Hello,

We measure press dies, castings and large machined parts under contract, with our own machines standing in customers' halls. Please design us a gantry coordinate measuring machine. We need 40 a year.

It must measure 2000 mm across, 3300 mm along and 1500 mm high. Work arrives by crane or on pallets 2.5 m wide and stands on blocks on the floor, so the range may start up to 500 mm above the floor. The probe must reach the top and all four sides of a part. It carries our touch probes (38 mm diameter, 85 mm long, M8 mount, M3 stylus), 0.5 kg in all.

The plot is 4.8 m long and 4.1 m wide, moving parts included. Crane loads pass overhead, so the machine may stand no higher than 5.1 m; the hook reaches 8 m. It may weigh 4 t.

Each axis travels at 300 mm/s and stops from that within 0.5 s. If air or power fails the probe must not drop; hold 1.5 times the weight. We accept machines to ISO 10360-2: 15 µm plus 15 µm per metre, at 18 to 22 °C. The halls run from 10 to 30 °C, with dust and oil mist. Electrics follow IEC 60204-1.

Sites give wet, oily air at 0.7 MPa, up to 200 l/min, through 8 mm tube. Our own cabinet holds the controller and amplifiers. It supplies 48 V for the drives, 550 W continuous, and 24 V for the rest.

The works cost should stay under 70,000 euro, without cabinet and probe. The maker is a machine and sheet-metal shop. It folds and rolls no more than 2.5 m, and has no mill for four-metre parts; such work can be sent out, but we pay for every trip.

Regards,
Equipment manager, measuring services

# The design

**A frame that leaves the floor free**

1. **Load cases.** I estimate 376 kg moving along the machine. Stopping from 300 mm/s in 0.5 s takes 0.6 m/s², or 226 N. That is little for strength, so deflection sets the sizes.

2. **Pillars, not a table.** A granite table under the range weighs 2.0 × 3.3 × 0.4 m × 2900 kg/m³ = 7.7 t, against 4 t allowed. Four S235 pillars carry two fixed beams instead, with 2870 mm clear between them for pallets. The front pillar under the driven beam may have to take all of the drive's rated 426 N, as the rear joint can slide. A 300 mm square tube with a 15 mm wall then bends about 32 µm; a 200 × 10 mm tube would bend about 160 µm.

3. **Fixed beams.** The pillars stand 2650 mm apart along the machine. At 3300 mm, sag between them would be (3300/2650)³ = 1.9 times as large. The main beam, 280 × 250 × 20 mm, sags about 10 µm per kN at mid-span. Each beam end stands on three M24 × 2 levelling screws. The rear seats slide ±2 mm in slots, because 10 K between beam and floor moves them 2650 × 12e-6 × 10 = 0.32 mm.

4. **The bridge hangs between the beams.** Its middle lies 115 mm below the main way's top. Standing on the ways, it would be about 300 mm higher and need a ram that much longer. The ram's free length of about 1590 mm would become 1890 mm, and bend 1.7 times as far.

**One driven end, three metres from the other**

5. **One Y drive.** A motor at each end would hold the bridge squarer, but adds a drive, a scale and their matching. The cost aim decides for one. The centre of mass then lies up to 1.63 m from the driven way, so the main foot is 700 mm long with flank pads 560 mm apart. Rated thrust loads them with 426 × 1.63 / 0.56 = 1240 N, and peak thrust with 3100 N. The far foot rides on a flat way, free sideways, so the beams' parallelism cannot jam it.

6. **Air pads, not ball rails.** I estimate the yaw stiffness at 3.7e6 N m/rad. Each 10 N of drag at the far foot turns the bridge 10 × 3.03 / 3.7e6 = 8 µrad, or 25 µm at that end. Ball rails would spend the error allowance on friction. Porous graphite pads on ball studs avoid it and can be set by screw: 36 in all. The main foot's long pads are steel, to stay flat under load.

7. **Ways.** S355 bars are welded on the beams, planed, ground and sealed with lapped epoxy against rust. The main way finishes at 74.2 × 79.6 mm.

**A light bridge and a balanced ram**

8. **Cross beam.** An aluminium extrusion, 220 × 300 × 15 mm, sags about 40 µm per kN midway between the ways; a 200 mm square section would sag about 120 µm. What remains repeats, and is mapped. Twelve opposed pads hold a carriage of dowelled 20 mm plates.

9. **Ram and balance.** The 100 mm square aluminium ram runs in 16 pads, on two levels 518 mm apart. With its head it weighs about 23 kg. A counterweight would add as much again to the bridge. An air cylinder inside the ram does not: 691 mm² × 0.33 MPa = 228 N. The ram's stroke displaces about 1 l, so a 21 l reservoir inside the cross beam keeps the pressure steady.

10. **Ram brake.** Two opposed pistons close by spring and open by air. At a friction of 0.17 they hold 2 × 1140 × 0.17 = 388 N, 1.7 times the ram's weight.

**One drive module for three axes**

11. **Reduction.** A 0.64 N m servo straight on a pinion of 13.5 mm pitch radius gives 47 N. Two belt stages, 28:56 and 18:90, bring 0.9 × 6.4 / 0.0135, or just over 426 N. That covers Y, and Z even without its balance. At the motor's 3000 rpm the axis could run at 424 mm/s. Using the module three times serves the cost aim.

12. **Mesh.** The pinion sits in a rocker, pressed into the rack by a 225 N spring; rated thrust lifts with 212 N. Above that the pinion lifts, and a screw stops it at 0.75 mm, with 2.25 mm of tooth still engaged. The 6% between spring and lift is within a coil spring's usual tolerance, so each spring must be measured, and shimmed if weak.

13. **Warmth.** Over 10 K, a 2080 mm steel rack and its aluminium beam differ by 0.23 mm. The X and Z racks are therefore pinned at the middle and slide under shoulder screws. The Y rack lies on steel and is screwed down.

14. **Ends of travel.** Optical sensors switch 68 mm before an axis meets its buffer, which is 63 mm before the end of the stroke. With a plain drop to 20 mm/s, a move through those 63 mm would last 63 / 20 = 3.2 s. Once the axis has homed, the amplifier should therefore lower the speed with the square root of the distance left on the scale, and the axis would stop in 2 × 63 / 300 = 0.42 s. That isn't in the model yet, which always drops to 20 mm/s; stopping at rated thrust takes about 40 mm, or 45 mm with a short delay before the motor brakes. The moving mass brings 376 × 0.3² / 2 = 17 J to a 21 J buffer. A motor still driving over its 10 mm adds 4.3 J at rated thrust and 10.7 J at peak, which is too much: the Y buffers must be larger.

**Dust, air and leads**

15. **Covers.** Two upright and two sloping bellows close the main housing and the bridge. The secondary way stays open, with felt wipers ahead of its pads.

16. **Air.** A duct holds the filters, dryer, store and regulator, set to 0.6 MPa. During a 0.3 s stop at 200 l/min the pads use 1 l of free air, which drops the 0.7 l store by about 0.14 MPa.

17. **Leads.** They run through a chain on each axis; the head's cable goes on down the hollow ram. The bought head swivels ±180° and tilts from −90° to 115°.

**How each family is made, at 40 a year**

- Frame: sawn tube and laser-cut plate, welded. The two beam weldments go out for stress relief and planing; where their ways, up to 4.05 m long, are ground is still to be settled.
- Cross beam, ram and cover rails: extruded. The first two carry 2 mm of stock on each running face, for milling and grinding.
- Carriage and feet: routed or milled 6061, with jig-drilled holes.
- Housing, way cover and round back: laser-cut sheet, folded or rolled in halves to stay under 2.5 m.
- End covers, cowl and belt guards: sintered PA12, so no moulds.
- Shafts, studs, brake bodies and pistons: turned. Shafts are keyed, and pinions hobbed.
- Bought: motors, belts, racks, tape scales, graphite, bellows, chains, cylinder, head and air units.

**Order of assembly and service**

1. Anchor the pillars, lay the beams and level them.
2. Fit the Y rack, scale and way covers.
3. On the bench, slide the carriage on the cross beam and fit the X drive, then add both ends, the right one with the main foot and its Y drive.
4. Lower the bridge on its ways.
5. Fit the tower frame. Draw the brake pistons back with M6 screws and lower the ram in from above; with its chain arm on and the balance rod pushed in, it reaches about 6.8 m, under the 8 m hook.
6. Fit the Z drive and lay the cables and hoses before covers, bellows and housing close over them. Then hang the duct, connect its leads, fit the head, test the stops and map the errors.

For service, bellows frames pull off hook-and-loop tape, and the duct has a screwed lid.

**Check against the brief**

- Range: met; 2010 × 3310 × 1510 mm between buffers, for 2000 × 3300 × 1500 mm.
- Start of range: met; 427 mm above the floor, stylus down, of 500 mm allowed.
- Pallet width: met; 2870 mm for 2.5 m.
- Top and four sides: met for parts up to 1.62 × 2.92 m, as a level probe reaches 188 mm from the ram's axis; missed for the full outside faces of larger parts. Do you need those faces on parts up to the full 2.0 × 3.3 m? Both horizontal strokes would then have to grow by 2 × 188 = 376 mm, which lengthens beams, ways and covers, takes up nearly all of the plot and, as the bridge then pulls on the flank pads with a longer lever, asks for a lower peak thrust on Y. A level probe gets down to 615 mm above the floor; below that it must tilt down.
- Probe of 0.5 kg: met; held level it asks about 0.46 N m of 0.6. A further 0.5 kg on the 190 g probe would ask 0.63.
- Plot: met; 3.65 m wide and 4.33 m long with the bridge fully forward, on 4.1 × 4.8 m.
- Height: met; 4.56 m of 5.1 m.
- Mass: met; 3450 kg of 4 t.
- Speed: 300 mm/s is met by calculation, with 424 mm/s available, except in the last 63 mm toward each end, where the model's drop to 20 mm/s misses it. There your amplifiers must lower the speed with the distance left on the scale; whether they can has to be checked. Stopping within the last 63 mm takes 376 × 0.3² / (2 × 0.063) = 269 N, of 426 N rated. With amplifiers that can only drop to 20 mm/s, the speed stays missed there.
- Stop: 0.27 s on Y by calculation, plus reaction time; to be tested.
- Holding the ram: 1.7 times by calculation, falling to 1.5 at a friction of 0.15; to be tested. If oil takes the friction lower, the springs must be stronger.
- Accuracy: to be tested. The bridge should swing at about 8 Hz, so it must settle before each touch, and felt drag costs 2.5 µm per newton at the far end.
- Dust, oil mist and 10 to 30 °C: to be tested. The open way is the weak spot; if felt doesn't keep it clean, it needs bellows too.
- Air: consumption to be tested. After hose losses the carriage's top pads carry about 1200 N, against an estimated 1150 N at peak thrust; the flank pads carry 3590 N against 3100 N. The first margin is only 4% on an estimate, and the second leaves out the opposed pads' preload. Both loads have to be worked out with preload before release; if they are too high, the peak thrust must come down.
- Power: all axes at rated thrust and full speed take 3 × 426 × 0.3 / 0.9 = 426 W at the motor shafts. That leaves 124 W for losses; to be tested.
- IEC 60204-1: planned as a category 1 stop; to be tested.
- Cost: not costed; the parts list has to be priced against your 70,000 euro before release. The single Y drive, the shared drive module and the steel frame serve it.

Two tight places remain at the full 115° of tilt: the probe clears the corners of the ram's foot by about 2 mm and, with the ram fully up, the stylus ball clears the bridge by about 6 mm.

The model that follows still has the present strokes. I will hold back its release until you have answered on them, since they set the length of the beams.

design.py (build123d, millimetres) builds the pieces and their assembly, and ends with product, the parts list, where each made piece names the folder of its shop programs. Part 1 of 5:

FILE: design.py
"""Gantry coordinate measuring machine, strokes 2000 x 3300 x 1500, on air bearings."""

from contextlib import contextmanager
from functools import cache, partial, wraps
from math import acos, cos, degrees, pi, radians, sin, sqrt, tan

from build123d import *


# Strokes, and where the axes stand
X_STROKE, Y_STROKE, Z_STROKE = 2000, 3300, 1500
OVERRUN = 5  # from each end of a stroke to its buffer
FOOT_Y = 350  # middle of the bridge's main foot, from the middle of its travel
X_TO_RIGHT, Z_TO_BOTTOM = 859, 705  # travel left to the right and downward
HEAD_TILT = 20

# Outer cut edges of what is too large to tumble; laser-cut blanks are dressed by hand, which is not listed as a step
EDGE_BREAK, OPEN_HOLE = 0.3, 10  # chamfer; smaller holes lie under their screws' heads

# Pillars and their top joints
SPAN_X, SPAN_Y = 3170, 2650
PILLAR, PILLAR_WALL, PILLAR_R, PILLAR_H = 300, 15, 30, 2175
SLAB, FOOT_L = 25, 460
ANCHORS = [(x, y) for x in (-100, 100) for y in (-191, 191)]
ANCHOR_WASHER_D, ANCHOR_WASHER_H, ANCHOR_BORE = 74, 16, 25
JOINT_GAP, BEAM_PAD_T = 60, 20
JACKS = [(0, -95), (-95, 80), (95, 80)]
JACK_M, JACK_PITCH, JACK_TIP = 24, 2, -36
JACK_HEAD_D, JACK_HEAD = 44, (24, 40)
DOME_D, DOME_R, DOME_TOP = 34, 40, 46
SEAT_D, SEAT_LOW, SEAT_SPIGOT = 54, 43, (19.5, 8)
TIES = [(-30, 0), (30, 0)]  # the outer hole takes the tie screw, the other vents the pillar

# Fixed beams and their ways
BEAM_Z = PILLAR_H + JOINT_GAP + BEAM_PAD_T
BEAM_WALL, BEAM_R, CAP_T = 20, 25, 3
MAIN_W, MAIN_H, MAIN_L = 280, 250, 3890
SIDE_W, SIDE_H, SIDE_L = 300, 280, 3580
HATCH_L, HATCH_H, HATCH_Z = 300, 100, 78
HATCH_SCREWS, CAP_CORNER = (-125, 125), 14
PROFILE_STOCK, GUIDE_LEAD = 2, 1  # machined off each running face of the extrusions; chamfer where a guide enters its pads
MAIN_BAR, SIDE_BAR = (75, 80), (80, 90)  # bars 80 x 85 and 80 x 95, as plane-milled on their beams after welding
WAY_GRIND, GRIND = 0.4, 0.2  # left for the wheel on the ways, and on the extrusions
WAY_W, WAY_H = MAIN_BAR[0] - 2 * WAY_GRIND, MAIN_BAR[1] - WAY_GRIND
SIDE_WAY_H, SIDE_WAY_L = SIDE_BAR[1] - WAY_GRIND, 3560
CROSS_BELOW = 115  # the cross beam's middle, from the way's top
HOUSING_IN, WAY_IN, SIDE_WAY_IN = 45, 58, 85  # from the middle of each beam toward the work

# Air bearings
FILM, GAP, PLATE = 0.01, 20, 20  # air film; guide face to carrying plate; that plate
LARGE_PAD, MEDIUM_PAD, SMALL_PAD = 80, 60, 36
PAD_H, PAD_RIM, PAD_FACE, PAD_PORT_Z = 16, 3, 5, 10.5
AIR_GROOVE, AIR_GROOVE_IN, AIR_GROOVE_PITCH = (3, 1), 8, 10
FLANK_PAD, TOP_PAD, LONG_PAD_H, LONG_PAD_R = (180, 70), (160, 40), 28, 5  # the main foot's long pads
PORT_FACE_D, PORT_FACE = 8, 0.8  # spot face under each banjo's gasket
BALL_D, BALL_Z, BALL_NECK = 8, 14.5, (7.3, 15.5)
CUP_D, CUP_Z, CUP_PLAY, CUP_BORE = 14, (8.5, 18.5), 0.08, 8.2
CUP_RING, CUP_GROOVE = (7, 1.5, 16.5), (9.9, 2)  # O-ring bore, cord, place; its groove's diameter and width
STUD_M, STUD_NECK, STUD_TOP = 12, 19.5, 48
NUT_WELL, NUT_SEAT = 27, 42  # the main foot's lock nuts lie sunk

# Racks, pinions and belt reductions, the same on all three axes
MODULE, PINION_TEETH, PINION_W = 1.5, 18, 20
PINION_R = MODULE * PINION_TEETH / 2
RACK_W, RACK_H, RACK_TEETH_W, RACK_FLANGE, RACK_SCREW_PITCH = 20, 17, 12, 5, 200
RACK_SCREW_Y = -RACK_TEETH_W / 2
PINION_UP = RACK_H - MODULE + PINION_R
PINION_IN = 90  # belt side of the carrying plate to the middle of the pinion
SPINDLE_D, SPINDLE_IN, SPINDLE_FLANGE, SPINDLE_PCD = 35, 77, (54, 5), 45
SPINDLE_PLAY, SPINDLE_BORE, LEAD_IN = 0.04, 24, 0.5
BEARING = (12, 28, 8)  # 6001
BEARING_SEAT = BEARING[1] - 0.02  # N7
SHAFT_END, SHAFT_PLAY, SHAFT_PRESS, WHEEL_BORE, LAY_END = 46, 0.02, 0.01, 10, 8
KEYS = {90: (3, 25, 27.5), 56: (3, 10, 17), 18: (2, 16, 35.5)}  # DIN 6885 A, by the pulley's teeth: size, length, place on the shaft
SHAFT_RELIEF = (11.8, BEARING[2] + 1 - SPINDLE_IN, SPINDLE_FLANGE[1] - BEARING[2] - 1)
BELT_PITCH, BELT_W, BELT_T = 3, 9, 1.3  # 3GT
PULLEY_W, HUB_Z, NEAR_BELT, FAR_BELT = 12, 11, 17, 39
FINAL_TEETH, FIRST_TEETH = (18, 90), (28, 56)
FINAL_CENTRES, FIRST_CENTRES = 81.2, 78.4  # belts 339-3GT and 285-3GT
LARGE_MOTOR = dict(frame=60, length=95, pilot=50, pcd=70, screw=5, shaft=14, reach=27)
MOTOR_PLATE_T = 4
BELT_GUARD_RIM, BELT_GUARD_EAR, BELT_GUARD_WALL = 10, 14, 2
FINAL_ROOM, FIRST_ROOM = (47, 14), (31, 19)  # radii inside a guard, round the large and the small pulley
GUARD_EARS = [(-25, 50), (118, 25)]
ECCENTRIC, ROCKER_PLAY, ROCKER_LIFT = 1, 0.3, 0.75  # throw of the pinion's housing; end play; lift to the stop screw
BUSH_D, ROCKER_T, ROCKER_SLIT, STOP_SCREW_L = 39, 50, 5, 50
ROCKER_X, ROCKER_Y = (-40, 106), (-24, 26)
ROCKER_MID = -PLATE - ROCKER_PLAY - ROCKER_T / 2
ROCKER_SCREWS = [(-29, ROCKER_MID + z) for z in (-13, 13)]
MESH_SPRING_D, MESH_WIRE, MESH_L, MESH_FREE, MESH_COILS, MESH_POCKET = 16, 2.5, 26, 33, 5, 3  # 225 N; rated thrust lifts with 212
ABUTMENT, ABUTMENT_Y = (32, 16, 38), ROCKER_Y[1] + MESH_L - 2 * MESH_POCKET
ABUTMENT_SCREWS = [(x, ABUTMENT_Y + ABUTMENT[1] / 2) for x in (-9, 9)]

# Scales, switches, buffers, boards and chains
SCALE_W, SCALE_T = 8, 0.3
READER = (36, 14, 15)
READER_SCREWS = [(-12, 10), (12, 10)]
READER_BLOCK, READER_BLOCK_SCREWS = (36, 30, 18), [(-10, 27), (10, 27)]
BUFFER_D, BUFFER_H = 22, 20
SWITCH_L, SWITCH_OUT = 63, 8
NTC = (30, 12, 6)
CABLE_WINDOW = (70, 50)
BOARD, BOARD_T, BOARD_LIFT = (80, 56), 1.6, 6
PLUG_PITCH, PLUG_H = 2, 6  # JST PH
VALVE_PLUG_PITCH, VALVE_PLUG_H = 3.96, 10.9  # JST VH: no sensor's lead fits the brake valve's 24 V
BOARD_PLUGS = dict(trunk=(0, -20), first=(-22, 20), second=(-7, 20), valve=(8, 20), warmth=(21, 20), reader=(34, 0))
AIR_BLOCK, AIR_BLOCK_SCREWS = (80, 24, 20), [(-35, 0), (35, 0)]
BOARD_HOLES = [(x, y) for x in (-35, 35) for y in (-23, 23)]
CHAIN, SMALL_CHAIN = (50, 30, 75), (22, 16, 50)  # width, height, bend radius
CHAIN_WALL, CHAIN_LINK, CHAIN_SPARE, CHAIN_TONGUE = 3, 40, 60, (32, 3)
CHAIN_END_T, CHAIN_END_SCREWS, BRACKET_T = 9, [(10, 0), (30, 0)], 3
CHAIN_SCREWS = (-24, -10)
CHAIN_TOP, SMALL_CHAIN_TOP = (2 * r + h + CHAIN_END_T for _, h, r in (CHAIN, SMALL_CHAIN))

# Main foot, from the top middle of the main way
# The drive pushes up to 1.6 m beside the bridge's centre of mass. Flank pads 560 apart take that with 1240 N at rated
# thrust and 3100 N at peak; each carries 3780 N at half the supply pressure.
# Pads, foot, cheek and beam end hold the bridge in yaw with 3.7e6 N m/rad; with the beam's own bending it swings at 8 Hz.
FOOT_W, FOOT_HALF, FOOT_Z = 170, 350, (-54, 80)
PAD_ROOM, PAD_SIDE_PLAY, TUNNEL_W = LONG_PAD_H + 2, 0.5, 82
PADS_FROM, TOP_PAD_X, SIDE_PAD_Z = 190, -6, -37
NECK_X, NECK_Y, BAY_HALF = -132, (115, 160), 82
NECK_SCREWS = [(y, z) for y in (-130, 130) for z in (-36, 17, 62)]
NECK_PINS = [(-137, -10), (137, -10)]
BELLOWS_PLATE_T, BELLOWS_PLATE_LIFT, BELLOWS_PLATE_SCREWS = 10, 2, [(-110, -30), (-110, 55)]
DRIVE_X, DRIVE_HALF, DRIVE_Z = -67, 104, (-4, 98, 152)
DRIVE_SCREWS, DRIVE_PINS = [(y, z) for y in (-94, 94) for z in (31, 65)], [(-94, 48), (94, 48)]
SENSOR_BLOCK, SENSOR_BLOCK_SCREWS = (50, 25, 25), [(-17, 0), (17, 0)]
Y_BUFFER, Y_SWITCH = (TOP_PAD_X, 48), (TOP_PAD_X, FOOT_Z[1] + SENSOR_BLOCK[2] / 2)
WAY_L = Y_STROKE + 2 * (OVERRUN + FOOT_HALF + BUFFER_H)
STOP_T, Y_STOP_SCREWS = 15, [(-20, -20), (20, -20)]
Y_PINION = (36, PINION_UP)
Y_MOTOR = (Y_PINION[0] - FINAL_CENTRES, PINION_UP + FIRST_CENTRES)
Y_RACK_X, Y_RACK, Y_SCALE = 26, (-1654, 1726), (-1803, 1587)
Y_READER = (-31.5, -108)
Y_BOARD, Y_MANIFOLD = (50, -235), 150
Y_CHAIN_X, Y_CHAIN_END, Y_ARM_X = 113, 150, 66
KERB, KERB_X, KERB_L, KERB_Y = (20, 3), 86, 3200, 300
KERB_SCREW_IN, KERB_SCREWS = 11, range(-1500, 1501, 600)

# Main housing and its bellows, from its own datum at the height of the way's top
HOUSING_X, HOUSING_Z, HOUSING_R, HOUSING_HALF = (-140, 130), (-185, 170), 175, 2060
SHEET, HOUSING_T, BULKHEAD_T, END_COVER_T = 2, 2.5, 6, 40
HOUSING_SCREW_X, HOUSING_SCREWS = 147, (80, 530, 980, 1480, 1880)
END_COVER_SCREWS = [(-88, 100), (72, 100), (-88, -98)]
Y_BELLOWS_X, Y_BELLOWS_Z, Y_PLEATS = (-136, -100), (-197, 160), 56  # a pleat opens to 64 and shuts to 3; the stroke asks 63.2 and 4
RAIL, RAIL_LIP, RAIL_SCREWS, RAIL_SCREW_Z = (40, 2), 14, range(-1800, 1801, 600), -175
RAIL_BRACKET_Y, RAIL_BRACKET_Z, RAIL_BRACKET_SCREWS = (1860, 2095), (-280, -200), [(1880, -250), (1925, -250)]

# Cable duct, from the same datum
DUCT_X, DUCT_Y, DUCT_Z = (200, 365), (-1400, -1320), (-1397, -42)
DUCT_MID = sum(DUCT_Y) / 2
DUCT_SCREW_Z = (-280, -130)
LID_SCREWS = [(x, z) for x in (DUCT_X[0] + 14, DUCT_X[1] - 14) for z in (-1370, -740, -105)]
CLINCH_D = 5.4
PACKER_T = DUCT_X[0] - HOUSING_IN - MAIN_W / 2
NOTCH_W, NOTCH_TOP = DUCT_Y[1] - DUCT_Y[0] - 2 * SHEET, DUCT_Z[1] - 2  # where the cables enter the housing
SOCKET_AT, SOCKET_BACK, AIR_INLET_X = (328, -1368), 12, 250
MOTOR_SOCKET_AT = (SOCKET_AT[0], 8)  # in the floor
SOCKET_D, SOCKET_FLANGE, SOCKET_SCREWS = 38, 42.9, [(a, b) for a in (-17.45, 17.45) for b in (-17.45, 17.45)]  # MIL-DTL-26482, shell 24
FILTER_SCREWS, DRAIN_Y = [(AIR_INLET_X - 17, 0), (AIR_INLET_X + 17, 0)], 16
AIR_SET_X = 234  # the rest of the air set stands above the filter: diameter, lower and upper end of each unit
AIR_SET = {"Oil filter": (40, -1165, -1045), "Air dryer": (44, -1015, -835), "Air store": (60, -805, -505), "Bearing regulator": (44, -475, -405)}
AIR_SET_SCREWS, GAUGE_D = (-20, 20), 20

# Raised cover, shoe and cowl, from the top middle of the secondary way
WAY_COVER_X, WAY_COVER_Z, WAY_COVER_HALF = (-54, 136), (-60, -6), 1900
THIN, WAY_PLUG_T = 1.5, 15
RIBS, RIB_SCREW_X = (-1700, -880, -60, 60, 880, 1700), 112
WAY_PLUG_SCREWS, LUG_Z = (-30, 112), -35
SHOE_X, SHOE_Y, SHOE_END_T = (-62, 100), (-410, 350), 20
SIDE_FOOT_X, SIDE_FOOT_HALF, SIDE_PAD_Y = (-50, 145), 100, 52
SIDE_FOOT_SCREWS = [(y, GAP + PLATE / 2) for y in (-70, -30, 30, 70)]
GUSSET_X, GUSSET_H = 10, 95
GUSSET_FOOT_SCREWS, GUSSET_CHEEK_SCREWS = [(40, 0), (100, 0)], [(0, 60), (0, 88)]
SHOE_SCREWS = [(-38, -70), (-38, 70)]
SHOE_END_SCREWS = (-30, 68)
WIPER_T, WIPER_Z = 10, (-0.2, 38)
COWL_ROWS, COWL_R = [(-55, -185, 245, 122), (-15, -205, 265, 155), (SIDE_FOOT_X[1], -215, 285, 178)], 150  # x, front, back, top
COWL_SCREWS = [(-150, 75), (215, 85), (75, 160)]

# Cross beam and its covers, from the middle of the cross beam
CROSS_L, CROSS_W, CROSS_H, CROSS_WALL = 2710, 220, 300, 15
CROSS_SCREWS = [(y, z) for y in (-92, 92) for z in (-132, 132)]
CROSS_PINS = [(0, -142), (0, 142)]
WEB_SCREWS = [(s * (CROSS_W - CROSS_WALL) / 2, z) for s in (-1, 1) for z in (0, 55, 100)]  # at the driven end
COVER_AT, COVER_R, COVER_LAP = (75, 39), 297, 10
COVER_TOP, COVER_LOW = COVER_AT[1] + COVER_R, COVER_AT[1] - COVER_R
COVER_SCREW_Y, COVER_SCREWS = 22, (-620, -210, 210, 620)
CHEEK_FRONT = [(-426, COVER_LOW - 2), (-446, -160), (-434, -55)]
CHEEK_SLOPE = [CHEEK_FRONT[2], (-312, 150), (-95, 324)]
FASCIA_ARC, FASCIA_WALL = [(-420, COVER_LOW), (-440, -150), (-420, -38)], 4
FASCIA_SCREWS = [(-409, COVER_LOW + 8), (-409, -46), (-310, COVER_LOW + 8)]
TOP_RAIL = [(-85, 284, 2), (40, 284, 2), (40, COVER_TOP - SHEET, 2), (8, COVER_TOP - SHEET, 20), (-76, 320, 6)]
TOP_RAIL_SCREWS = [(-74, 293), (32, 292)]
BELLY_Y, BELLY_H = (-150, 40), 18
BELLY_SCREWS = [(-140, COVER_LOW + 11), (-20, COVER_LOW + 11)]
LIP_W, LIP_T = 40, 3
GUARD_Y, GUARD_Z, GUARD_OUT, GUARD_T = (-565, -200), (-212, -88), 17, 3
APRON_Z, APRON_SCREWS = (GUARD_Z[1], 285), [(-395, -20), (-300, 115), (-215, 200), (-215, -50)]
GUARD_SCREWS, STANDOFF_D = [(-380, -150), (-240, -150)], 7.1
X_BELLOWS_Y, X_BELLOWS_Z, X_PLEATS = (-366, -324), (-45, 280), 44  # a pleat opens to 51 and shuts to 2.3; the stroke asks 48.3 and 2.6
BELLOWS_LIP, BELLOWS_PLAY = 30, 1.5
X_RACK_Y, X_RACK, X_SCALE = 60, (-1075, 1005), (-995, 1105)
X_RACK_PIN = (sum(X_RACK) / 2, X_RACK_Y + RACK_SCREW_Y)
X_STOP, X_STOP_Y = (40, 80, 45), 15
X_STOP_SCREWS = [(0, -22), (0, 22)]
TRAY, TRAY_Y, TRAY_Z = (60, 5), 275, -144  # angle for the chain
TRAY_BLOCK, TRAY_BLOCK_SCREWS = (25, 50, 25), (-15, 15)
X_CHAIN_Y = TRAY_Y - 32
CHEEK_WINDOW, HOSE_WINDOW, REGULATOR_AT = (55, 237), (65, 165, 50, 14, 6), (215, 150)
TANK_D, TANK_L, TANK_PORT, TANK_SCREWS, TANK_WINDOW = 180, 960, 4, [(0, -50), (0, 50)], (165, 0, 20, 28, 9)

# Carriage, from the ram's axis at the height of the cross beam's middle
RAM, RAM_WALL, RAM_L, RAM_AHEAD = 100, 5, 2225, 220
RAM_BOX = RAM / 2 + GAP
SADDLE_X, SADDLE_Z = (-150, 300), CROSS_H / 2 + GAP + PLATE
REAR_Y = RAM_AHEAD + CROSS_W / 2 + GAP
BAR_W, BAR_SCREW = 50, 13
BAR_X = (SADDLE_X[0] + BAR_W / 2, SADDLE_X[1] - BAR_W / 2)
X_TOP_PAD, X_SIDE_PAD, X_BUFFER, X_SWITCH = -60, 100, -5, 30
RAM_PAD_Z, RAM_PAD_Y = (-208, 310), 29.5
TONGUE_Z = (RAM_PAD_Z[0] - BAR_W / 2, 385)
X_PINION = (40, CROSS_H / 2 + PINION_UP)
X_MOTOR = (X_PINION[0] - FINAL_CENTRES, X_PINION[1] + FIRST_CENTRES)
Z_RACK_X, Z_RACK_FLOOR = RAM / 2 - 4, 7  # the rack lies sunk in the ram
RACK_PIN_D, RACK_PIN_IN, SHOULDER_L = 4, Z_RACK_FLOOR, RACK_FLANGE + 0.1
Z_PINION = (Z_RACK_X + PINION_UP, 110)
Z_MOTOR = (Z_PINION[0] + FIRST_CENTRES, Z_PINION[1] - FINAL_CENTRES)
X_READER, Z_READER = (130, 0), 80
X_BOARD, Z_BOARD = (200, 130), (205, -120)
VALVE_AT, MANIFOLD_AT = (175, 110), (235, 30)
X_CHAIN_END, X_BRACKET_Z = 140, 82

# Ram brake, along its axis from the ram's face
BRAKE_NOSE, BRAKE_PORT, SPIGOT_PLAY = 23, 46, 0.1
BRAKE_AT, BRAKE_LIFT, LINING = (-30, 215), 0.4, (19, 3)
BRAKE_D, BRAKE_SPIGOT, BRAKE_TOP, BRAKE_PCD, BRAKE_CAP_T = 82, 30, 84, 71, 5
BRAKE_BORE, BRAKE_ROD, BRAKE_FLOOR, BRAKE_HEAD = 60, 20, 43.5, 48
SPRING_D, SPRING_WIRE, SPRING_L, SPRING_FREE, SPRING_COILS = 32, 5, 32, 43, 3  # 1140 N on each lining: 1.7 times the ram's weight at a friction of 0.17
CAGE_M = 6  # a screw through the cap into this thread draws the piston back while the ram goes in
HEAD_SEAL, ROD_SEAL = (55, 2.5, 60), (16, 2, 31)  # O-ring bore, cord, place

# Ram, from its lower end
RAM_CAP_T, RAM_TOP_W = 15, 164
RAM_FOOT_T, RAM_FOOT_R, RAM_BOSS_D, RAM_BOSS_TAPER = 5, 6, 88, 9
RAM_SCREWS = [(x, y) for x in (-40, 40) for y in (-40, 40)]
Z_RACK, Z_SCALE = (370, 1935), (320, 1910)
RAM_LEADS = [(-22, -27), (22, -27)]
CYLINDER_D, CYLINDER_BORE, CYLINDER_L, NOSE_M, ROD_D, ROD_M = 38, 32, 1640, 30, 12, 10
HEAD_SCREWS = [(x, y) for x in (-15, 15) for y in (-15, 15)]
Z_CHAIN_Y, Z_CHAIN_END, Z_ARM_SCREWS = -65, 85, [(x, RAM_CAP_T / 2) for x in (-72, -60)]
PIVOT_Z, HEAD_R, HEAD_NECK, KNUCKLE_W = -60, 29, 30, 24
PROBE_D, PROBE_FROM, PROBE_L, STYLUS_L = 38, 48, 85, 55

# Hood and tower, from the carriage's datum
HOOD_HALF, HOOD_WALL, WING_RIM = 154, 3, 10
WING_X, WING_PATH = (-184, 382), [(-156, -34), (-126, 226, 350), (131, 276)]
WING_WALL_X = (-HOOD_HALF - HOOD_WALL, SADDLE_X[1] + 5)  # the bellows end here, and fold away under the wings
DECK_X, DECK_Y, DECK_TOP = 148, (-112, 108), TONGUE_Z[1] + PLATE
HOOD_PATH = [(-157, -34), (-157, DECK_TOP, 4), (114, DECK_TOP, 4), (173, 338)]
DECK_SCREWS = [(x, y) for x in (-45, 45) for y in (-80, 80)]
HOOD_SCREWS = [(x, y) for x in (-130, 130) for y in (-80, 80)]
TOWER_HALF, TOWER_FRONT, TOWER_CROWN, TOWER_SEAM, TOWER_TOP, TOWER_LID_T = 105, -95, 22, 15, 2078, 5
CROWN_R = 400
POST = 20
POSTS = [(s * (TOWER_HALF - THIN - POST / 2), y) for s in (-1, 1) for y in (-60, 60)]
POST_L = Z_STROKE + 2 * (OVERRUN + BUFFER_H) + RAM_CAP_T
STANDOFF_L = TOWER_TOP - DECK_TOP - POST_L - PLATE
TOWER_SCREW_Z = (80, 790, 1500)
Z_BUFFERS, Z_SWITCH = [(-70, -25), (70, 30)], (-70, 20)
TOWER_LEAD_X, TOWER_LEADS = 95, [(47, -80), (72, -80)]

# Datums in the machine
MAIN, WAY = (Pos(SPAN_X / 2 - x, 0, BEAM_Z + MAIN_H + WAY_H) for x in (HOUSING_IN, WAY_IN))
SIDE = Pos(-SPAN_X / 2 + SIDE_WAY_IN, 0, BEAM_Z + SIDE_H + SIDE_WAY_H)
FOOT = WAY * Pos(0, FOOT_Y, 0)
BRIDGE = FOOT * Pos(NECK_X - PLATE - CROSS_L / 2, 0, -CROSS_BELOW)
SHOE = SIDE * Pos(0, BRIDGE.position.Y, 0)
CARRIAGE_X = 72
CARRIAGE = BRIDGE * Pos(CARRIAGE_X, -RAM_AHEAD, 0)
RAM_END_Z = DECK_TOP + BUFFER_H + Z_TO_BOTTOM - RAM_L
RAM_END = CARRIAGE * Pos(0, 0, RAM_END_Z)
PIVOT = RAM_END * Pos(0, 0, PIVOT_Z)
PROBE = PIVOT * Rot(0, -HEAD_TILT, 0)

STEEL, SHEET_STEEL, C45 = "mild steel S235", "steel DC01", "steel C45"
ALU, ALU_SHEET, ALU_PROFILE = "aluminium 6061-T6", "aluminium 5052-H32", "aluminium 6063-T6"
WHITE, GREY, DARK, BLACK = "#e2e1df paint", "#84919c paint", "#4c4f55 paint", "#15171c paint"

# Metric threads: coarse pitch, clearance hole, cap head, key
METRIC = {3: (0.5, 3.4, 5.5, 2.5), 4: (0.7, 4.5, 7, 3), 5: (0.8, 5.5, 8.5, 4), 6: (1, 6.6, 10, 5), 8: (1.25, 9, 13, 6), 12: (1.75, 13.5, 18, 10), 16: (2, 17.5, 24, 14)}
UP, DOWN = (Align.CENTER, Align.CENTER, Align.MIN), (Align.CENTER, Align.CENTER, Align.MAX)
PIECES, HOLES, BLANKS = {}, [], []


# ---------------------------------------------------------------- features


def piece(name, **entry):
    """Enters a piece in the parts list. Its solid carries the table of its machined holes, and its blank with square edges."""

    def enter(make):
        PIECES[name] = entry

        @cache
        @wraps(make)
        def build():
            HOLES.clear()
            part = make()
            part.holes, part.blank = list(HOLES), BLANKS.pop() if BLANKS else None
            taps = [thread(False, h["tap"], h["pitch"], h["at"], h["at"] + h["along"] * h["thread"]) for h in HOLES if "tap" in h]
            if taps:
                entry["threads"] = entry.get("threads", []) + taps
            return part

        return build

    return enter


def made(name, material, finish, **more):
    return piece(name, folder=name.lower().replace(" ", "_"), material=material, finish=finish, **more)


def bought(name, sold_as, **more):
    return piece(name, bought=sold_as, **more)


def thread(male, d, pitch, start, end):
    return {"male": male, "d": d, "pitch": pitch, "from": list(start), "to": list(end)}


def unit(way):
    """The vector of a way such as "-Y"."""
    return Vector(*[float(way[0] + "1") * (a == way[1]) for a in "XYZ"])


def seats(way, level, spots=((0, 0),)):
    """Places on the face at `level` that looks toward `way`; spots give the other two coordinates."""
    k = "XYZ".index(way[1])
    return [Plane((*s[:k], level, *s[k:]), x_dir=(0, 1, 0) if k == 0 else (1, 0, 0), z_dir=unit(way)).location for s in spots]


def ring(pcd, count, start=0, centre=(0, 0)):
    turns = [radians(start + 360 * k / count) for k in range(count)]
    return [(centre[0] + pcd / 2 * cos(a), centre[1] + pcd / 2 * sin(a)) for a in turns]


def drill(places, d, depth, point=False, **more):
    """Drilled holes; a blind one ends in the drill's point."""
    with Locations(*places):
        Cylinder(d / 2, depth, align=DOWN, mode=Mode.SUBTRACT)
        if point:
            with Locations((0, 0, -depth)):
                Cone(0, d / 2, d / 2 / tan(radians(59)), align=DOWN, mode=Mode.SUBTRACT)
    HOLES.extend(dict(at=p.position, along=-p.z_axis.direction, d=d, depth=depth, blind=point, **more) for p in places)


def tap(places, m, depth, through=False, pitch=None):
    pitch = pitch or METRIC[m][0]
    drill(places, round(m - pitch, 1), depth if through else depth + 3 * pitch, point=not through, tap=m, pitch=pitch, thread=depth)
    with Locations(*places):
        Cylinder(m / 2, depth, align=DOWN, mode=Mode.SUBTRACT)


def clear(places, m, depth, sunk=False):
    """Clearance holes; sunk: counterbored one millimetre deeper than the cap head."""
    drill(places, METRIC[m][1], depth)
    if sunk:
        drill(places, METRIC[m][2] + 1.5, m + 1, flat=True)


def ream(places, d, depth, point=False):
    drill(places, d - 0.2, depth + 0.5 * point, point=point, ream=d, reamed=depth)
    with Locations(*places):
        Cylinder(d / 2, depth, align=DOWN, mode=Mode.SUBTRACT)


def pierce(places, d, depth):
    """Round openings that come with the blank."""
    with Locations(*places):
        Cylinder(d / 2, depth, align=DOWN, mode=Mode.SUBTRACT)


def block(x, y, z, mode=Mode.ADD):
    with Locations((sum(x) / 2, sum(y) / 2, sum(z) / 2)):
        Box(abs(x[1] - x[0]), abs(y[1] - y[0]), abs(z[1] - z[0]), mode=mode)


def disc(d, z0, z1, mode=Mode.ADD):
    with Locations((0, 0, z0)):
        Cylinder(d / 2, z1 - z0, align=UP, mode=mode)


def both(size):
    return -size / 2, size / 2


def prism(sketch, axis, start, end, mode=Mode.ADD):
    """Extrudes a sketch, drawn in the other two coordinates, along an axis."""
    plane = {"X": Plane.YZ.offset(start), "Y": Plane.XZ.offset(-start), "Z": Plane.XY.offset(start)}[axis]
    extrude(plane * sketch, amount=end - start, dir=unit("+" + axis), mode=mode)


def rounding(before, corner, after, r):
    """Start, middle and end of the arc of radius r in a corner."""
    a, b = (before - corner).normalized(), (after - corner).normalized()
    half = radians(a.get_angle(b)) / 2
    return corner + a * (r / tan(half)), corner + (a + b).normalized() * (r / sin(half) - r), corner + b * (r / tan(half))


def outline(corners):
    """A sketch through corners (u, v) or (u, v, radius); (u, v, "arc") is a point on an arc between its neighbours."""
    spots, runs = [Vector(*c[:2]) for c in corners], []
    for k, c in enumerate(corners):
        before, after = spots[k - 1], spots[(k + 1) % len(spots)]
        runs.append((spots[k],) if len(c) == 2 else (before, spots[k], after) if c[2] == "arc" else rounding(before, spots[k], after, c[2]))
    with BuildSketch(mode=Mode.PRIVATE) as sketch:
        with BuildLine():
            for last, run in zip(runs[-1:] + runs, runs):
                if (run[0] - last[-1]).length > 1e-6:
                    Line(last[-1], run[0])
                if len(run) == 3:
                    ThreePointArc(*run)
        make_face()
    return sketch.sketch


def polygon(corners):
    return Face(Wire.make_polygon(corners))


def arc(points):
    return [points[0], (*points[1], "arc"), points[2]]


def window(u, v, w, h, r=10):
    return outline([(u + a * w / 2, v + b * h / 2, r) for a, b in ((-1, -1), (1, -1), (1, 1), (-1, 1))])


def span(u, v, r):
    return window(sum(u) / 2, sum(v) / 2, u[1] - u[0], v[1] - v[0], r)


def angle(leg, t):
    return outline([(0, 0), (leg, 0), (leg, t), (t, t), (t, leg), (0, leg)])


def turned(profile):
    """Revolves a half section (r, z) about Z."""
    revolve(Plane.XZ * outline(profile), Axis.Z)


def folded(path, t):
    """Section of a sheet that lies to the left of a path of corners (u, v, inside radius)."""
    spots = [Vector(*c[:2]) for c in path]
    ways = [(b - a).normalized() for a, b in zip(spots, spots[1:])]
    near, far = [], []
    for k, (c, p) in enumerate(zip(path, spots)):
        a, b = ways[max(k - 1, 0)], ways[min(k, len(ways) - 1)]
        q = p + Vector(-a.Y - b.Y, a.X + b.X) * (t / (1 + a.dot(b)))
        left = a.cross(b).Z > 0
        near.append((p.X, p.Y, *[r + t * left for r in c[2:]]))
        far.append((q.X, q.Y, *[r + t * (not left) for r in c[2:]]))
    return outline(near + far[::-1])


def skins(t):
    """Both sides of a sheet: the faces with no edge across its thickness."""
    return faces().filter_by(lambda f: all(abs(e.length - t) > 1e-3 for e in f.edges()))


def break_edges(sides):
    """Chamfers the outline and the openings on these sides of a sheet or plate."""
    BLANKS.append(solid())
    rims = [e for f in sides for e in f.edges() if not e.is_closed or round(2 * e.radius, 1) >= OPEN_HOLE]
    chamfer([e for e in rims if rims.count(e) == 1], EDGE_BREAK)


def seen_from(datum, other, spots):
    """Spots (y, z) given from one datum, as measured from another."""
    shift = other.position - datum.position
    return [(y + shift.Y, z + shift.Z) for y, z in spots]


# ---------------------------------------------------------------- pillars


@made("Foot plate", STEEL, WHITE)
def make_foot_plate():
    with BuildPart() as p:
        prism(window(0, 0, PILLAR, FOOT_L, 12), "Z", 0, SLAB)
        pierce(seats("+Z", SLAB, ANCHORS), 30, SLAB)
        break_edges(skins(SLAB))
    return p.part


@made("Pillar", STEEL, WHITE)
def make_pillar():
    with BuildPart() as p:
        with BuildSketch():
            RectangleRounded(PILLAR, PILLAR, PILLAR_R)
            RectangleRounded(PILLAR - 2 * PILLAR_WALL, PILLAR - 2 * PILLAR_WALL, PILLAR_R - PILLAR_WALL, mode=Mode.SUBTRACT)
        extrude(amount=PILLAR_H - 2 * SLAB)
    return p.part


@made("Pillar cap", STEEL, WHITE)
def make_pillar_cap():
    with BuildPart() as p:
        prism(window(0, 0, PILLAR, PILLAR, PILLAR_R), "Z", -SLAB, 0)
        break_edges(skins(SLAB))
        tap(seats("+Z", 0, JACKS), JACK_M, SLAB, through=True, pitch=JACK_PITCH)
        tap(seats("+Z", 0, TIES), 16, SLAB, through=True)
    return p.part


ANCHOR_WASHER = [(ANCHOR_WASHER_D / 2 - 8, ANCHOR_WASHER_H), (ANCHOR_WASHER_D / 2, ANCHOR_WASHER_H - 6), (ANCHOR_WASHER_D / 2, 0)]


@made("Anchor washer", C45, "blackened steel")
def make_anchor_washer():
    with BuildPart() as p:
        turned([(0, ANCHOR_WASHER_H), *ANCHOR_WASHER, (0, 0)])
        disc(ANCHOR_BORE, 0, ANCHOR_WASHER_H, Mode.SUBTRACT)
    return p.part


def on_dome(r):
    return r, DOME_TOP - DOME_R + sqrt(DOME_R**2 - r**2)


JACK_SHANK = [(JACK_M / 2 - 1.5, JACK_TIP), (JACK_M / 2, JACK_TIP + 1.5), (JACK_M / 2, JACK_HEAD[0]), (JACK_HEAD_D / 2, JACK_HEAD[0])]
JACK_CROWN = [*arc([on_dome(r) for r in (0, DOME_D / 4, DOME_D / 2)]), (DOME_D / 2, JACK_HEAD[1]), (JACK_HEAD_D / 2 - 1, JACK_HEAD[1]), (JACK_HEAD_D / 2, JACK_HEAD[1] - 1)]
JACK_THREAD_END = JACK_HEAD[0] - 2 * JACK_PITCH


@made("Levelling jack", C45, "blackened steel", threads=[thread(True, JACK_M, JACK_PITCH, (0, 0, JACK_TIP), (0, 0, JACK_THREAD_END))])
def make_levelling_jack():
    """Capstan screw with a domed head, turned by a tommy bar."""
    with BuildPart() as p:
        turned([(0, JACK_TIP), *JACK_SHANK, *JACK_CROWN[::-1]])
        drill([Rot(0, 0, a) * seats("+X", JACK_HEAD_D / 2, [(0, sum(JACK_HEAD) / 2)])[0] for a in range(45, 360, 90)], 8, 10, point=True)
    return p.part


SEAT_RIM = sqrt(DOME_R**2 - (SEAT_LOW - DOME_TOP + DOME_R) ** 2)
SEAT_CUP = arc([on_dome(r) for r in (SEAT_RIM, 11, 7)])
SEAT_TOP = JOINT_GAP + SEAT_SPIGOT[1]
SEAT_BACK = [(SEAT_SPIGOT[0] / 2 - 1, SEAT_TOP), (SEAT_SPIGOT[0] / 2, SEAT_TOP - 1), (SEAT_SPIGOT[0] / 2, JOINT_GAP), (SEAT_D / 2, JOINT_GAP), (SEAT_D / 2, SEAT_LOW)]


@made("Jack seat", C45, "zinc steel")
def make_jack_seat():
    with BuildPart() as p:
        turned([(SEAT_CUP[2][0], SEAT_TOP), *SEAT_BACK, *SEAT_CUP])
    return p.part


def beam_pad(slide):
    with BuildPart() as p:
        with BuildSketch():
            RectangleRounded(MAIN_W, PILLAR, 8)
        extrude(amount=BEAM_PAD_T)
        with BuildSketch():
            with Locations(*JACKS):
                SlotOverall(20 + slide, 20, rotation=90) if slide else Circle(10)
            with Locations(*TIES):
                Circle(11)
        extrude(amount=BEAM_PAD_T, mode=Mode.SUBTRACT)
        break_edges(skins(BEAM_PAD_T))
    return p.part


@made("Fixed beam pad", STEEL, WHITE)
def make_fixed_beam_pad():
    return beam_pad(0)


@made("Sliding beam pad", STEEL, WHITE)
def make_sliding_beam_pad():
    """Its slots let the beam grow 2 mm either way over the rear pillar."""
    return beam_pad(4)


# ---------------------------------------------------------------- fixed beams


def cap_screws(w, h):
    return [(x, h / 2) for x in both(w - BEAM_WALL)]


def beam_ties(side):
    return [(side * TIES[1][0], y) for y in both(SPAN_Y)]


def hatch_seats(w, side):
    """Over each pillar: the front hatch faces the work, the rear one the left."""
    return [seats(way, unit(way).X * w / 2, [(y, HATCH_Z)])[0] for way, y in zip(("-X" if side > 0 else "+X", "-X"), both(SPAN_Y))]


def beam_tube(w, h, length, side):
    """A tube along Y, standing on z = 0, with tie holes, hand holes and the end caps' threads."""
    prism(window(0, h / 2, w, h, BEAM_R), "Y", *both(length))
    prism(window(0, h / 2, w - 2 * BEAM_WALL, h - 2 * BEAM_WALL, BEAM_R - BEAM_WALL), "Y", *both(length), Mode.SUBTRACT)
    drill(seats("-Z", 0, beam_ties(side)), 20, BEAM_WALL)
    drill(seats("+Z", h, beam_ties(side)), 35, BEAM_WALL)
    drill(hatch_seats(w, side), 50, BEAM_WALL)
    tap([p * Pos(s) for p in hatch_seats(w, side) for s in HATCH_SCREWS], 5, 12)
    for way, y in zip(("-Y", "+Y"), both(length)):
        tap(seats(way, y, cap_screws(w, h)), 5, 12)


@made("Main beam", STEEL, WHITE)
def make_main_beam():
    lift = MAIN_H + WAY_H
    with BuildPart() as p:
        beam_tube(MAIN_W, MAIN_H, MAIN_L, 1)
        tap(seats("+Z", MAIN_H, [(HOUSING_SCREW_X - HOUSING_IN, s * y) for s in (-1, 1) for y in HOUSING_SCREWS]), 5, 12)
        tap(seats("+Z", MAIN_H, [(KERB_X - KERB_SCREW_IN - WAY_IN, KERB_Y + y) for y in KERB_SCREWS]), 5, 12)
        tap(seats("+Z", MAIN_H, [(Y_CHAIN_X - WAY_IN, Y_CHAIN_END + y) for y in CHAIN_SCREWS]), 4, 9)
        tap(seats("-X", -MAIN_W / 2, [(y, lift + RAIL_SCREW_Z) for y in RAIL_SCREWS] + [(y, lift + z) for y, z in RAIL_BRACKET_SCREWS]), 5, 12)
        tap(seats("+X", MAIN_W / 2, [(DUCT_MID, lift + z) for z in DUCT_SCREW_Z]), 8, BEAM_WALL, through=True)
    return p.part


@made("Secondary beam", STEEL, WHITE)
def make_secondary_beam():
    with BuildPart() as p:
        beam_tube(SIDE_W, SIDE_H, SIDE_L, -1)
    return p.part


def beam_cap(w, h, corner, size):
    with BuildPart() as p:
        block(both(w), (0, CAP_T), (0, h))
        corner(p.edges().filter_by(Axis.Y), size)
        pierce(seats("+Y", CAP_T, cap_screws(w, h)), 5.5, CAP_T)
    return p.part


@made("Main beam cap", SHEET_STEEL, GREY)
def make_main_beam_cap():
    return beam_cap(MAIN_W, MAIN_H, fillet, BEAM_R - 5)


@made("Secondary beam cap", SHEET_STEEL, GREY)
def make_secondary_beam_cap():
    return beam_cap(SIDE_W, SIDE_H, chamfer, CAP_CORNER)


@made("Hatch", SHEET_STEEL, WHITE)
def make_hatch():
    with BuildPart() as p:
        prism(window(0, 0, HATCH_L, HATCH_H, 4), "Z", 0, SHEET)
        pierce(seats("+Z", SHEET, [(s, 0) for s in HATCH_SCREWS]), 5.5, SHEET)
        break_edges(skins(SHEET))
    return p.part


WAY_RESIN = "#3a3b3e paint"  # both ways run dry on a lapped skin of epoxy, which keeps rust off


@made("Main way", "structural steel S355", WAY_RESIN)
def make_main_way():
    with BuildPart() as p:
        Box(WAY_W, WAY_L, WAY_H, align=DOWN)
        chamfer(p.edges().filter_by(Axis.Y).group_by(Axis.Z)[-1], GUIDE_LEAD)
        tap(seats("+Z", 0, [(Y_RACK_X - RACK_SCREW_Y, y) for y in rack_screws(Y_RACK)]), 4, 9)
        for way, y in zip(("-Y", "+Y"), both(WAY_L)):
            tap(seats(way, y, Y_STOP_SCREWS), 8, 18)
    return p.part


@made("Secondary way", "structural steel S355", WAY_RESIN)
def make_secondary_way():
    with BuildPart() as p:
        Box(SIDE_BAR[0], SIDE_WAY_L, SIDE_WAY_H, align=DOWN)
        chamfer(p.edges().group_by(Axis.Z)[-1], EDGE_BREAK)
    return p.part


# ---------------------------------------------------------------- raised cover of the secondary way

WAY_COVER_PATH = [(WAY_COVER_X[1], WAY_COVER_Z[0]), (WAY_COVER_X[1], WAY_COVER_Z[1], SHEET), (WAY_COVER_X[0], WAY_COVER_Z[1], SHEET), (WAY_COVER_X[0], WAY_COVER_Z[0])]
WAY_ROOM_X = (WAY_COVER_X[0] + THIN + 0.5, WAY_COVER_X[1] - THIN - 0.5)
WAY_ROOM_Z = (WAY_COVER_Z[0] + THIN, WAY_COVER_Z[1] - THIN)
WAY_PLUG_Y = WAY_COVER_HALF - WAY_PLUG_T / 2
WAY_COVER_SCREWS = [(RIB_SCREW_X, y) for y in RIBS] + [(x, s * WAY_PLUG_Y) for s in (-1, 1) for x in WAY_PLUG_SCREWS]
LUG_SCREWS = [(y, LUG_Z) for y in RIBS]


@made("Way rib", STEEL, WHITE)
def make_way_rib():
    """Welded to the way's flank; carries the cover"""
    with BuildPart() as p:
        block((SIDE_BAR[0] / 2, WAY_ROOM_X[1] - 4), both(WAY_PLUG_T), WAY_ROOM_Z)
        for way, z in zip(("-Z", "+Z"), WAY_ROOM_Z):
            tap(seats(way, z, [(RIB_SCREW_X, 0)]), 5, 12)
    return p.part


@made("Way lug", STEEL, WHITE)
def make_way_lug():
    """Welded to the way's outer flank; holds the cover's skirt"""
    x = (WAY_COVER_X[0] + THIN, -SIDE_BAR[0] / 2)
    with BuildPart() as p:
        block(x, both(WAY_PLUG_T), (LUG_Z - 15, LUG_Z + 15))
        tap(seats("-X", x[0], [(0, LUG_Z)]), 5, x[1] - x[0], through=True)
    return p.part


@made("Way cover end", ALU, GREY)
def make_way_cover_end():
    with BuildPart() as p:
        prism(span(WAY_ROOM_X, WAY_ROOM_Z, 2), "Y", *both(WAY_PLUG_T))
        for way, z in zip(("-Z", "+Z"), WAY_ROOM_Z):
            tap(seats(way, z, [(x, 0) for x in WAY_PLUG_SCREWS]), 5, 12)
    return p.part


def way_cover(end):
    with BuildPart() as p:
        prism(folded(WAY_COVER_PATH, THIN), "Y", end * 0.5, end * WAY_COVER_HALF)
        prism(window(0, 0, SIDE_BAR[0] + 3, SIDE_WAY_L + 4, 1), "Z", WAY_ROOM_Z[1], 0, Mode.SUBTRACT)
        pierce(seats("+Z", WAY_COVER_Z[1], WAY_COVER_SCREWS) + seats("-X", WAY_COVER_X[0], LUG_SCREWS), 6, THIN)
        break_edges(skins(THIN))
    return p.part


@made("Front way cover", SHEET_STEEL, WHITE)
def make_front_way_cover():
    return way_cover(-1)


@made("Rear way cover", SHEET_STEEL, WHITE)
def make_rear_way_cover():
    return way_cover(1)


@made("Way cover floor", SHEET_STEEL, WHITE)
def make_way_cover_floor():
    with BuildPart() as p:
        prism(span(WAY_ROOM_X, both(2 * WAY_COVER_HALF), 2), "Z", WAY_COVER_Z[0], WAY_ROOM_Z[0])
        prism(span((-SIDE_BAR[0], SIDE_BAR[0] / 2 + 6), both(SIDE_WAY_L + 8), 3), "Z", WAY_COVER_Z[0], 0, Mode.SUBTRACT)
        pierce(seats("-Z", WAY_COVER_Z[0], WAY_COVER_SCREWS), 6, THIN)
        break_edges(skins(THIN))
    return p.part


# ---------------------------------------------------------------- main housing

HOUSING_END = [(HOUSING_X[0], HOUSING_Z[0], 5), (HOUSING_X[1], HOUSING_Z[0], HOUSING_R), (HOUSING_X[1], HOUSING_Z[1], 5), (HOUSING_X[0], HOUSING_Z[1], 5)]
KNEE_Z = HOUSING_Z[0] + HOUSING_R  # where the outer wall starts to curve in
HOUSING_PATH = [(HOUSING_SCREW_X + 12, HOUSING_T - WAY_H), (HOUSING_X[1], HOUSING_T - WAY_H, HOUSING_T), *[(x, HOUSING_Z[1], HOUSING_T) for x in HOUSING_X[::-1]], (HOUSING_X[0], HOUSING_Z[1] - 16)]
SKIRT_PATH = [(HOUSING_X[1] - HOUSING_R - 45, HOUSING_Z[0]), (HOUSING_X[1], HOUSING_Z[0], HOUSING_R - HOUSING_T), (HOUSING_X[1], KNEE_Z + 10)]
SKIRT_L = HOUSING_HALF - MAIN_L / 2 - CAP_T - 6
BEAM_FACE_X = HOUSING_IN - MAIN_W / 2
RAIL_BRACKET_PATH = [(BEAM_FACE_X - 40, RAIL_BRACKET_Z[0]), *[(BEAM_FACE_X, z, SHEET) for z in RAIL_BRACKET_Z], (BEAM_FACE_X - 40, RAIL_BRACKET_Z[1])]


def housing_end(inset):
    """The housing's end outline, drawn in by `inset`."""
    return outline([(x + inset * (1 if x < 0 else -1), z + inset * (1 if z < 0 else -1), max(r - inset, 2)) for x, z, r in HOUSING_END])


def housing(end):
    """Half of the housing: the brake folds no more than 2500"""
    with BuildPart() as p:
        prism(folded(HOUSING_PATH, HOUSING_T), "Y", end * 0.5, end * HOUSING_HALF)
        block((0, 200), (end * MAIN_L / 2, end * HOUSING_HALF), (-WAY_H, SKIRT_PATH[2][1] + 1.5), Mode.SUBTRACT)
        block((0, 200), [DUCT_MID + y for y in both(NOTCH_W)], (-WAY_H, NOTCH_TOP), Mode.SUBTRACT)
        pierce(seats("+Z", HOUSING_T - WAY_H, [(HOUSING_SCREW_X, end * y) for y in HOUSING_SCREWS]), 6.5, HOUSING_T)
        break_edges(skins(HOUSING_T))
    return p.part


@made("Front housing", SHEET_STEEL, WHITE)
def make_front_housing():
    return housing(-1)


@made("Rear housing", SHEET_STEEL, WHITE)
def make_rear_housing():
    return housing(1)


@made("Housing skirt", SHEET_STEEL, WHITE)
def make_housing_skirt():
    with BuildPart() as p:
        prism(folded(SKIRT_PATH, HOUSING_T), "Y", *both(SKIRT_L))
    return p.part


@made("Bulkhead", STEEL, WHITE)
def make_bulkhead():
    with BuildPart() as p:
        prism(housing_end(HOUSING_T), "Y", *both(BULKHEAD_T))
        break_edges(skins(BULKHEAD_T))
        tap(seats("+Y", BULKHEAD_T / 2, END_COVER_SCREWS), 5, BULKHEAD_T, through=True)
    return p.part


def end_cover(end):
    with BuildPart() as p:
        prism(housing_end(0), "Y", 0, end * END_COVER_T)
        fillet(p.edges().group_by(Axis.Y)[-1 if end > 0 else 0], 3)
        prism(housing_end(4), "Y", 0, end * (END_COVER_T - 4), Mode.SUBTRACT)
        face = seats("+Y" if end > 0 else "-Y", end * END_COVER_T, END_COVER_SCREWS)
        with Locations(*face):
            Cylinder(8, END_COVER_T, align=DOWN)
        pierce(face, 6, END_COVER_T)
        pierce(face, 10, 6)
    return p.part


@made("Front end cover", "PA12", GREY)
def make_front_end_cover():
    return end_cover(-1)


@made("Rear end cover", "PA12", GREY)
def make_rear_end_cover():
    return end_cover(1)


def rail_corners():
    (leg, t), wide = RAIL, BEAM_FACE_X - HOUSING_X[0]
    return [(0, 0), (wide, 0), (wide, RAIL_LIP), (wide - t, RAIL_LIP), (wide - t, t), (t, t), (t, leg), (0, leg)]

@made("Bellows rail", ALU_PROFILE, BLACK)
def make_bellows_rail():
    """The upright bellows stand in it, behind a lip that is flush with the housing's."""
    with BuildPart() as p:
        prism(outline(rail_corners()), "Y", *both(2 * (HOUSING_HALF - BULKHEAD_T - 2)))
        drill(seats("-X", 0, [(y, RAIL_SCREW_Z - Y_BELLOWS_Z[0] + 3) for y in RAIL_SCREWS]), 6, 2)
    return p.part


@made("Rail bracket", SHEET_STEEL, WHITE)
def make_rail_bracket():
    """Carries the rail's rear end, where the folded bellows lie while the bridge is parked."""
    with BuildPart() as p:
        prism(folded(RAIL_BRACKET_PATH, SHEET), "Y", *RAIL_BRACKET_Y)
        pierce(seats("+X", BEAM_FACE_X, RAIL_BRACKET_SCREWS), 6, SHEET)
    return p.part


def pleats(length, count, crest, trough):
    """Section of a bellows: folded cloth between two end frames 2 thick."""
    pitch, web = (length - 4) / count, 0.6
    folds = [(2, trough - web)] + [(2 + (k + f) * pitch, v) for k in range(count) for f, v in ((0.42, crest), (0.58, crest), (1, trough - web))]
    back = [(u, v + web) for u, v in folds[::-1]]
    return [(0, crest), (2, crest), *folds, (length - 2, crest), (length, crest), (length, trough), *back, (0, trough)]


NECK_OUT = NECK_Y[1] + BELLOWS_PLATE_T
BELLOWS = dict(material="fabric", finish="#0b1524 plastic")


def upright_bellows(length):
    with BuildPart() as p:
        prism(polygon([(x, y) for y, x in pleats(length, Y_PLEATS, *Y_BELLOWS_X)]), "Z", *Y_BELLOWS_Z)
        heads = [(x + HOUSING_IN - WAY_IN, z) for x, z in BELLOWS_PLATE_SCREWS]
        pierce(seats("-Y", 0, heads) + seats("+Y", length, heads), 9, 2)
    return p.part


@bought("Front bellows", "pleated way bellows, coated polyester, 357 x 36, 56 pleats, 172 to 3588 long", grams=2400, **BELLOWS)
def make_front_bellows():
    return upright_bellows(HOUSING_HALF - BULKHEAD_T + FOOT_Y - NECK_OUT)


@bought("Rear bellows", "pleated way bellows, coated polyester, 357 x 36, 56 pleats, 172 to 3588 long, rear", grams=2400, **BELLOWS)
def make_rear_bellows():
    return upright_bellows(HOUSING_HALF - BULKHEAD_T - FOOT_Y - NECK_OUT)


def sloping_bellows(length):
    with BuildPart() as p:
        section = Plane.XY.offset(X_BELLOWS_Z[0]) * polygon(pleats(length, X_PLEATS, *X_BELLOWS_Y))
        extrude(section, amount=(X_BELLOWS_Z[1] - X_BELLOWS_Z[0]) * sqrt(2), dir=Vector(0, 1, 1).normalized())
    return p.part


@bought("Left bellows", "pleated way bellows, coated polyester, 460 x 30, 44 stiffened pleats, 105 to 2248 long", grams=1200, **BELLOWS)
def make_left_bellows():
    return sloping_bellows(CROSS_L / 2 + CARRIAGE_X + WING_WALL_X[0])


@bought("Right bellows", "pleated way bellows, coated polyester, 460 x 30, 44 stiffened pleats, 105 to 2248 long, right", grams=1200, **BELLOWS)
def make_right_bellows():
    return sloping_bellows(CROSS_L / 2 - CARRIAGE_X - WING_WALL_X[1])


# ---------------------------------------------------------------- cable duct

DUCT_PATH = [(DUCT_X[0] + 22, DUCT_Y[1]), (DUCT_X[0], DUCT_Y[1], SHEET), (DUCT_X[0], DUCT_Y[0], SHEET), (DUCT_X[1], DUCT_Y[0], SHEET), (DUCT_X[1], DUCT_Y[1], SHEET), (DUCT_X[1] - 22, DUCT_Y[1])]
DUCT_CAP_PATH = [(DUCT_Y[1] + SHEET, -WAY_H + 5), (DUCT_Y[1] + SHEET, DUCT_Z[1] + 2 * SHEET, SHEET), (DUCT_Y[0] - SHEET, DUCT_Z[1] + 2 * SHEET, SHEET), (DUCT_Y[0] - SHEET, -WAY_H + 5)]
SIGNAL_SOCKET, MOTOR_SOCKET = seats("-Y", DUCT_Y[0], [SOCKET_AT]) + seats("-Z", -SHEET, [MOTOR_SOCKET_AT])
AIR_SET_Z = {name: (low + top) / 2 for name, (_, low, top) in AIR_SET.items()}
AIR_SET_ROW = [(DUCT_MID, z + s) for z in AIR_SET_Z.values() for s in AIR_SET_SCREWS]


def socket_holes(place):
    pierce([place], SOCKET_D + 0.6, SHEET)
    pierce(spread(place, SOCKET_SCREWS), METRIC[3][1], SHEET)


@made("Duct", SHEET_STEEL, WHITE)
def make_duct():
    with BuildPart() as p:
        prism(folded(DUCT_PATH, SHEET), "Z", *DUCT_Z)
        block((DUCT_X[0], DUCT_X[0] + 30), DUCT_Y, (-WAY_H, 0), Mode.SUBTRACT)
        pierce(seats("-X", DUCT_X[0], [(DUCT_MID, z) for z in DUCT_SCREW_Z]), 9, SHEET)
        pierce(seats("-X", DUCT_X[0], AIR_SET_ROW), 4.5, SHEET)
        socket_holes(SIGNAL_SOCKET)
        pierce(seats("+Y", DUCT_Y[1], LID_SCREWS), CLINCH_D, SHEET)
        break_edges(skins(SHEET))
    return p.part


@made("Duct lid", SHEET_STEEL, WHITE)
def make_duct_lid():
    with BuildPart() as p:
        prism(span(DUCT_X, (DUCT_Z[0], -WAY_H + 4), 3), "Y", 0, SHEET)
        pierce(seats("+Y", SHEET, LID_SCREWS), 5, SHEET)
        pierce(seats("+Y", SHEET, [(AIR_SET_X, AIR_SET_Z["Bearing regulator"])]), GAUGE_D, SHEET)
        break_edges(skins(SHEET))
    return p.part


@made("Duct floor", SHEET_STEEL, WHITE)
def make_duct_floor():
    with BuildPart() as p:
        prism(span(DUCT_X, both(DUCT_Y[1] - DUCT_Y[0]), 2 * SHEET), "Z", -SHEET, 0)
        pierce(seats("+Z", 0, [(AIR_INLET_X, 0)]), 16, SHEET)
        pierce(seats("+Z", 0, [(AIR_INLET_X, DRAIN_Y)]), 7, SHEET)
        pierce(seats("+Z", 0, FILTER_SCREWS), 4.5, SHEET)
        socket_holes(MOTOR_SOCKET)
    return p.part


@made("Duct cap", SHEET_STEEL, WHITE)
def make_duct_cap():
    with BuildPart() as p:
        prism(folded(DUCT_CAP_PATH, SHEET), "X", HOUSING_X[1] + 1, DUCT_X[1])
    return p.part


@made("Duct packer", STEEL, WHITE)
def make_duct_packer():
    """One lies between duct and beam, the other clamps the duct's wall from inside."""
    with BuildPart() as p:
        prism(span(both(60), (DUCT_SCREW_Z[0] - 22, DUCT_SCREW_Z[1] + 22), 4), "X", 0, PACKER_T)
        clear(seats("+X", PACKER_T, [(0, z) for z in DUCT_SCREW_Z]), 8, PACKER_T)
    return p.part


# ---------------------------------------------------------------- bridge and its covers


def extrusion(w, h, wall, corner):
    """A hollow section whose inside corners are filled for the end screws."""
    with BuildSketch(mode=Mode.PRIVATE) as s:
        RectangleRounded(w + 2 * PROFILE_STOCK, h + 2 * PROFILE_STOCK, 3)
        a, b = w / 2 - wall, h / 2 - wall
        quarter = [(a, b - corner), (a - corner, b)]
        add(outline([(u * x, v * y, 4) for u, v in ((1, 1), (-1, 1), (-1, -1), (1, -1)) for x, y in quarter[:: u * v]]), mode=Mode.SUBTRACT)
    return s.sketch


CROSS_SECTION, RAM_SECTION = (CROSS_W, CROSS_H, CROSS_WALL, 26), (RAM, RAM, RAM_WALL, 18)
X_STOPS = (CARRIAGE_X + X_TO_RIGHT - X_STROKE - 2 * OVERRUN + SADDLE_X[0] - BUFFER_H - X_STOP[0] / 2, CARRIAGE_X + X_TO_RIGHT + SADDLE_X[1] + BUFFER_H + X_STOP[0] / 2)


@made("Cross beam", ALU_PROFILE, "#8d8f90 aluminium")
def make_cross_beam():
    with BuildPart() as p:
        prism(extrusion(*CROSS_SECTION), "X", *both(CROSS_L))
        Box(CROSS_L, CROSS_W, CROSS_H, mode=Mode.INTERSECT)
        chamfer([e for end in p.faces().filter_by(Axis.X) for e in end.outer_wire().edges()], GUIDE_LEAD)
        tap(seats("+X", CROSS_L / 2, WEB_SCREWS), 8, 17)
        for way, x in zip(("-X", "+X"), both(CROSS_L)):
            tap(seats(way, x, CROSS_SCREWS), 12, 27)
            ream(seats(way, x, CROSS_PINS), 8, 14, point=True)
        tap(seats("+Z", CROSS_H / 2, [(x, X_RACK_PIN[1]) for x in rack_screws(X_RACK, pinned=True)]), 3, 8)
        ream(seats("+Z", CROSS_H / 2, [X_RACK_PIN]), RACK_PIN_D, RACK_PIN_IN + 1, point=True)
        tap(seats("+Z", CROSS_H / 2, [(x, X_STOP_Y + y) for x in X_STOPS for _, y in X_STOP_SCREWS]), 8, CROSS_WALL, through=True)
    return p.part


RAIL_END_SCREWS = FASCIA_SCREWS + TOP_RAIL_SCREWS + BELLY_SCREWS
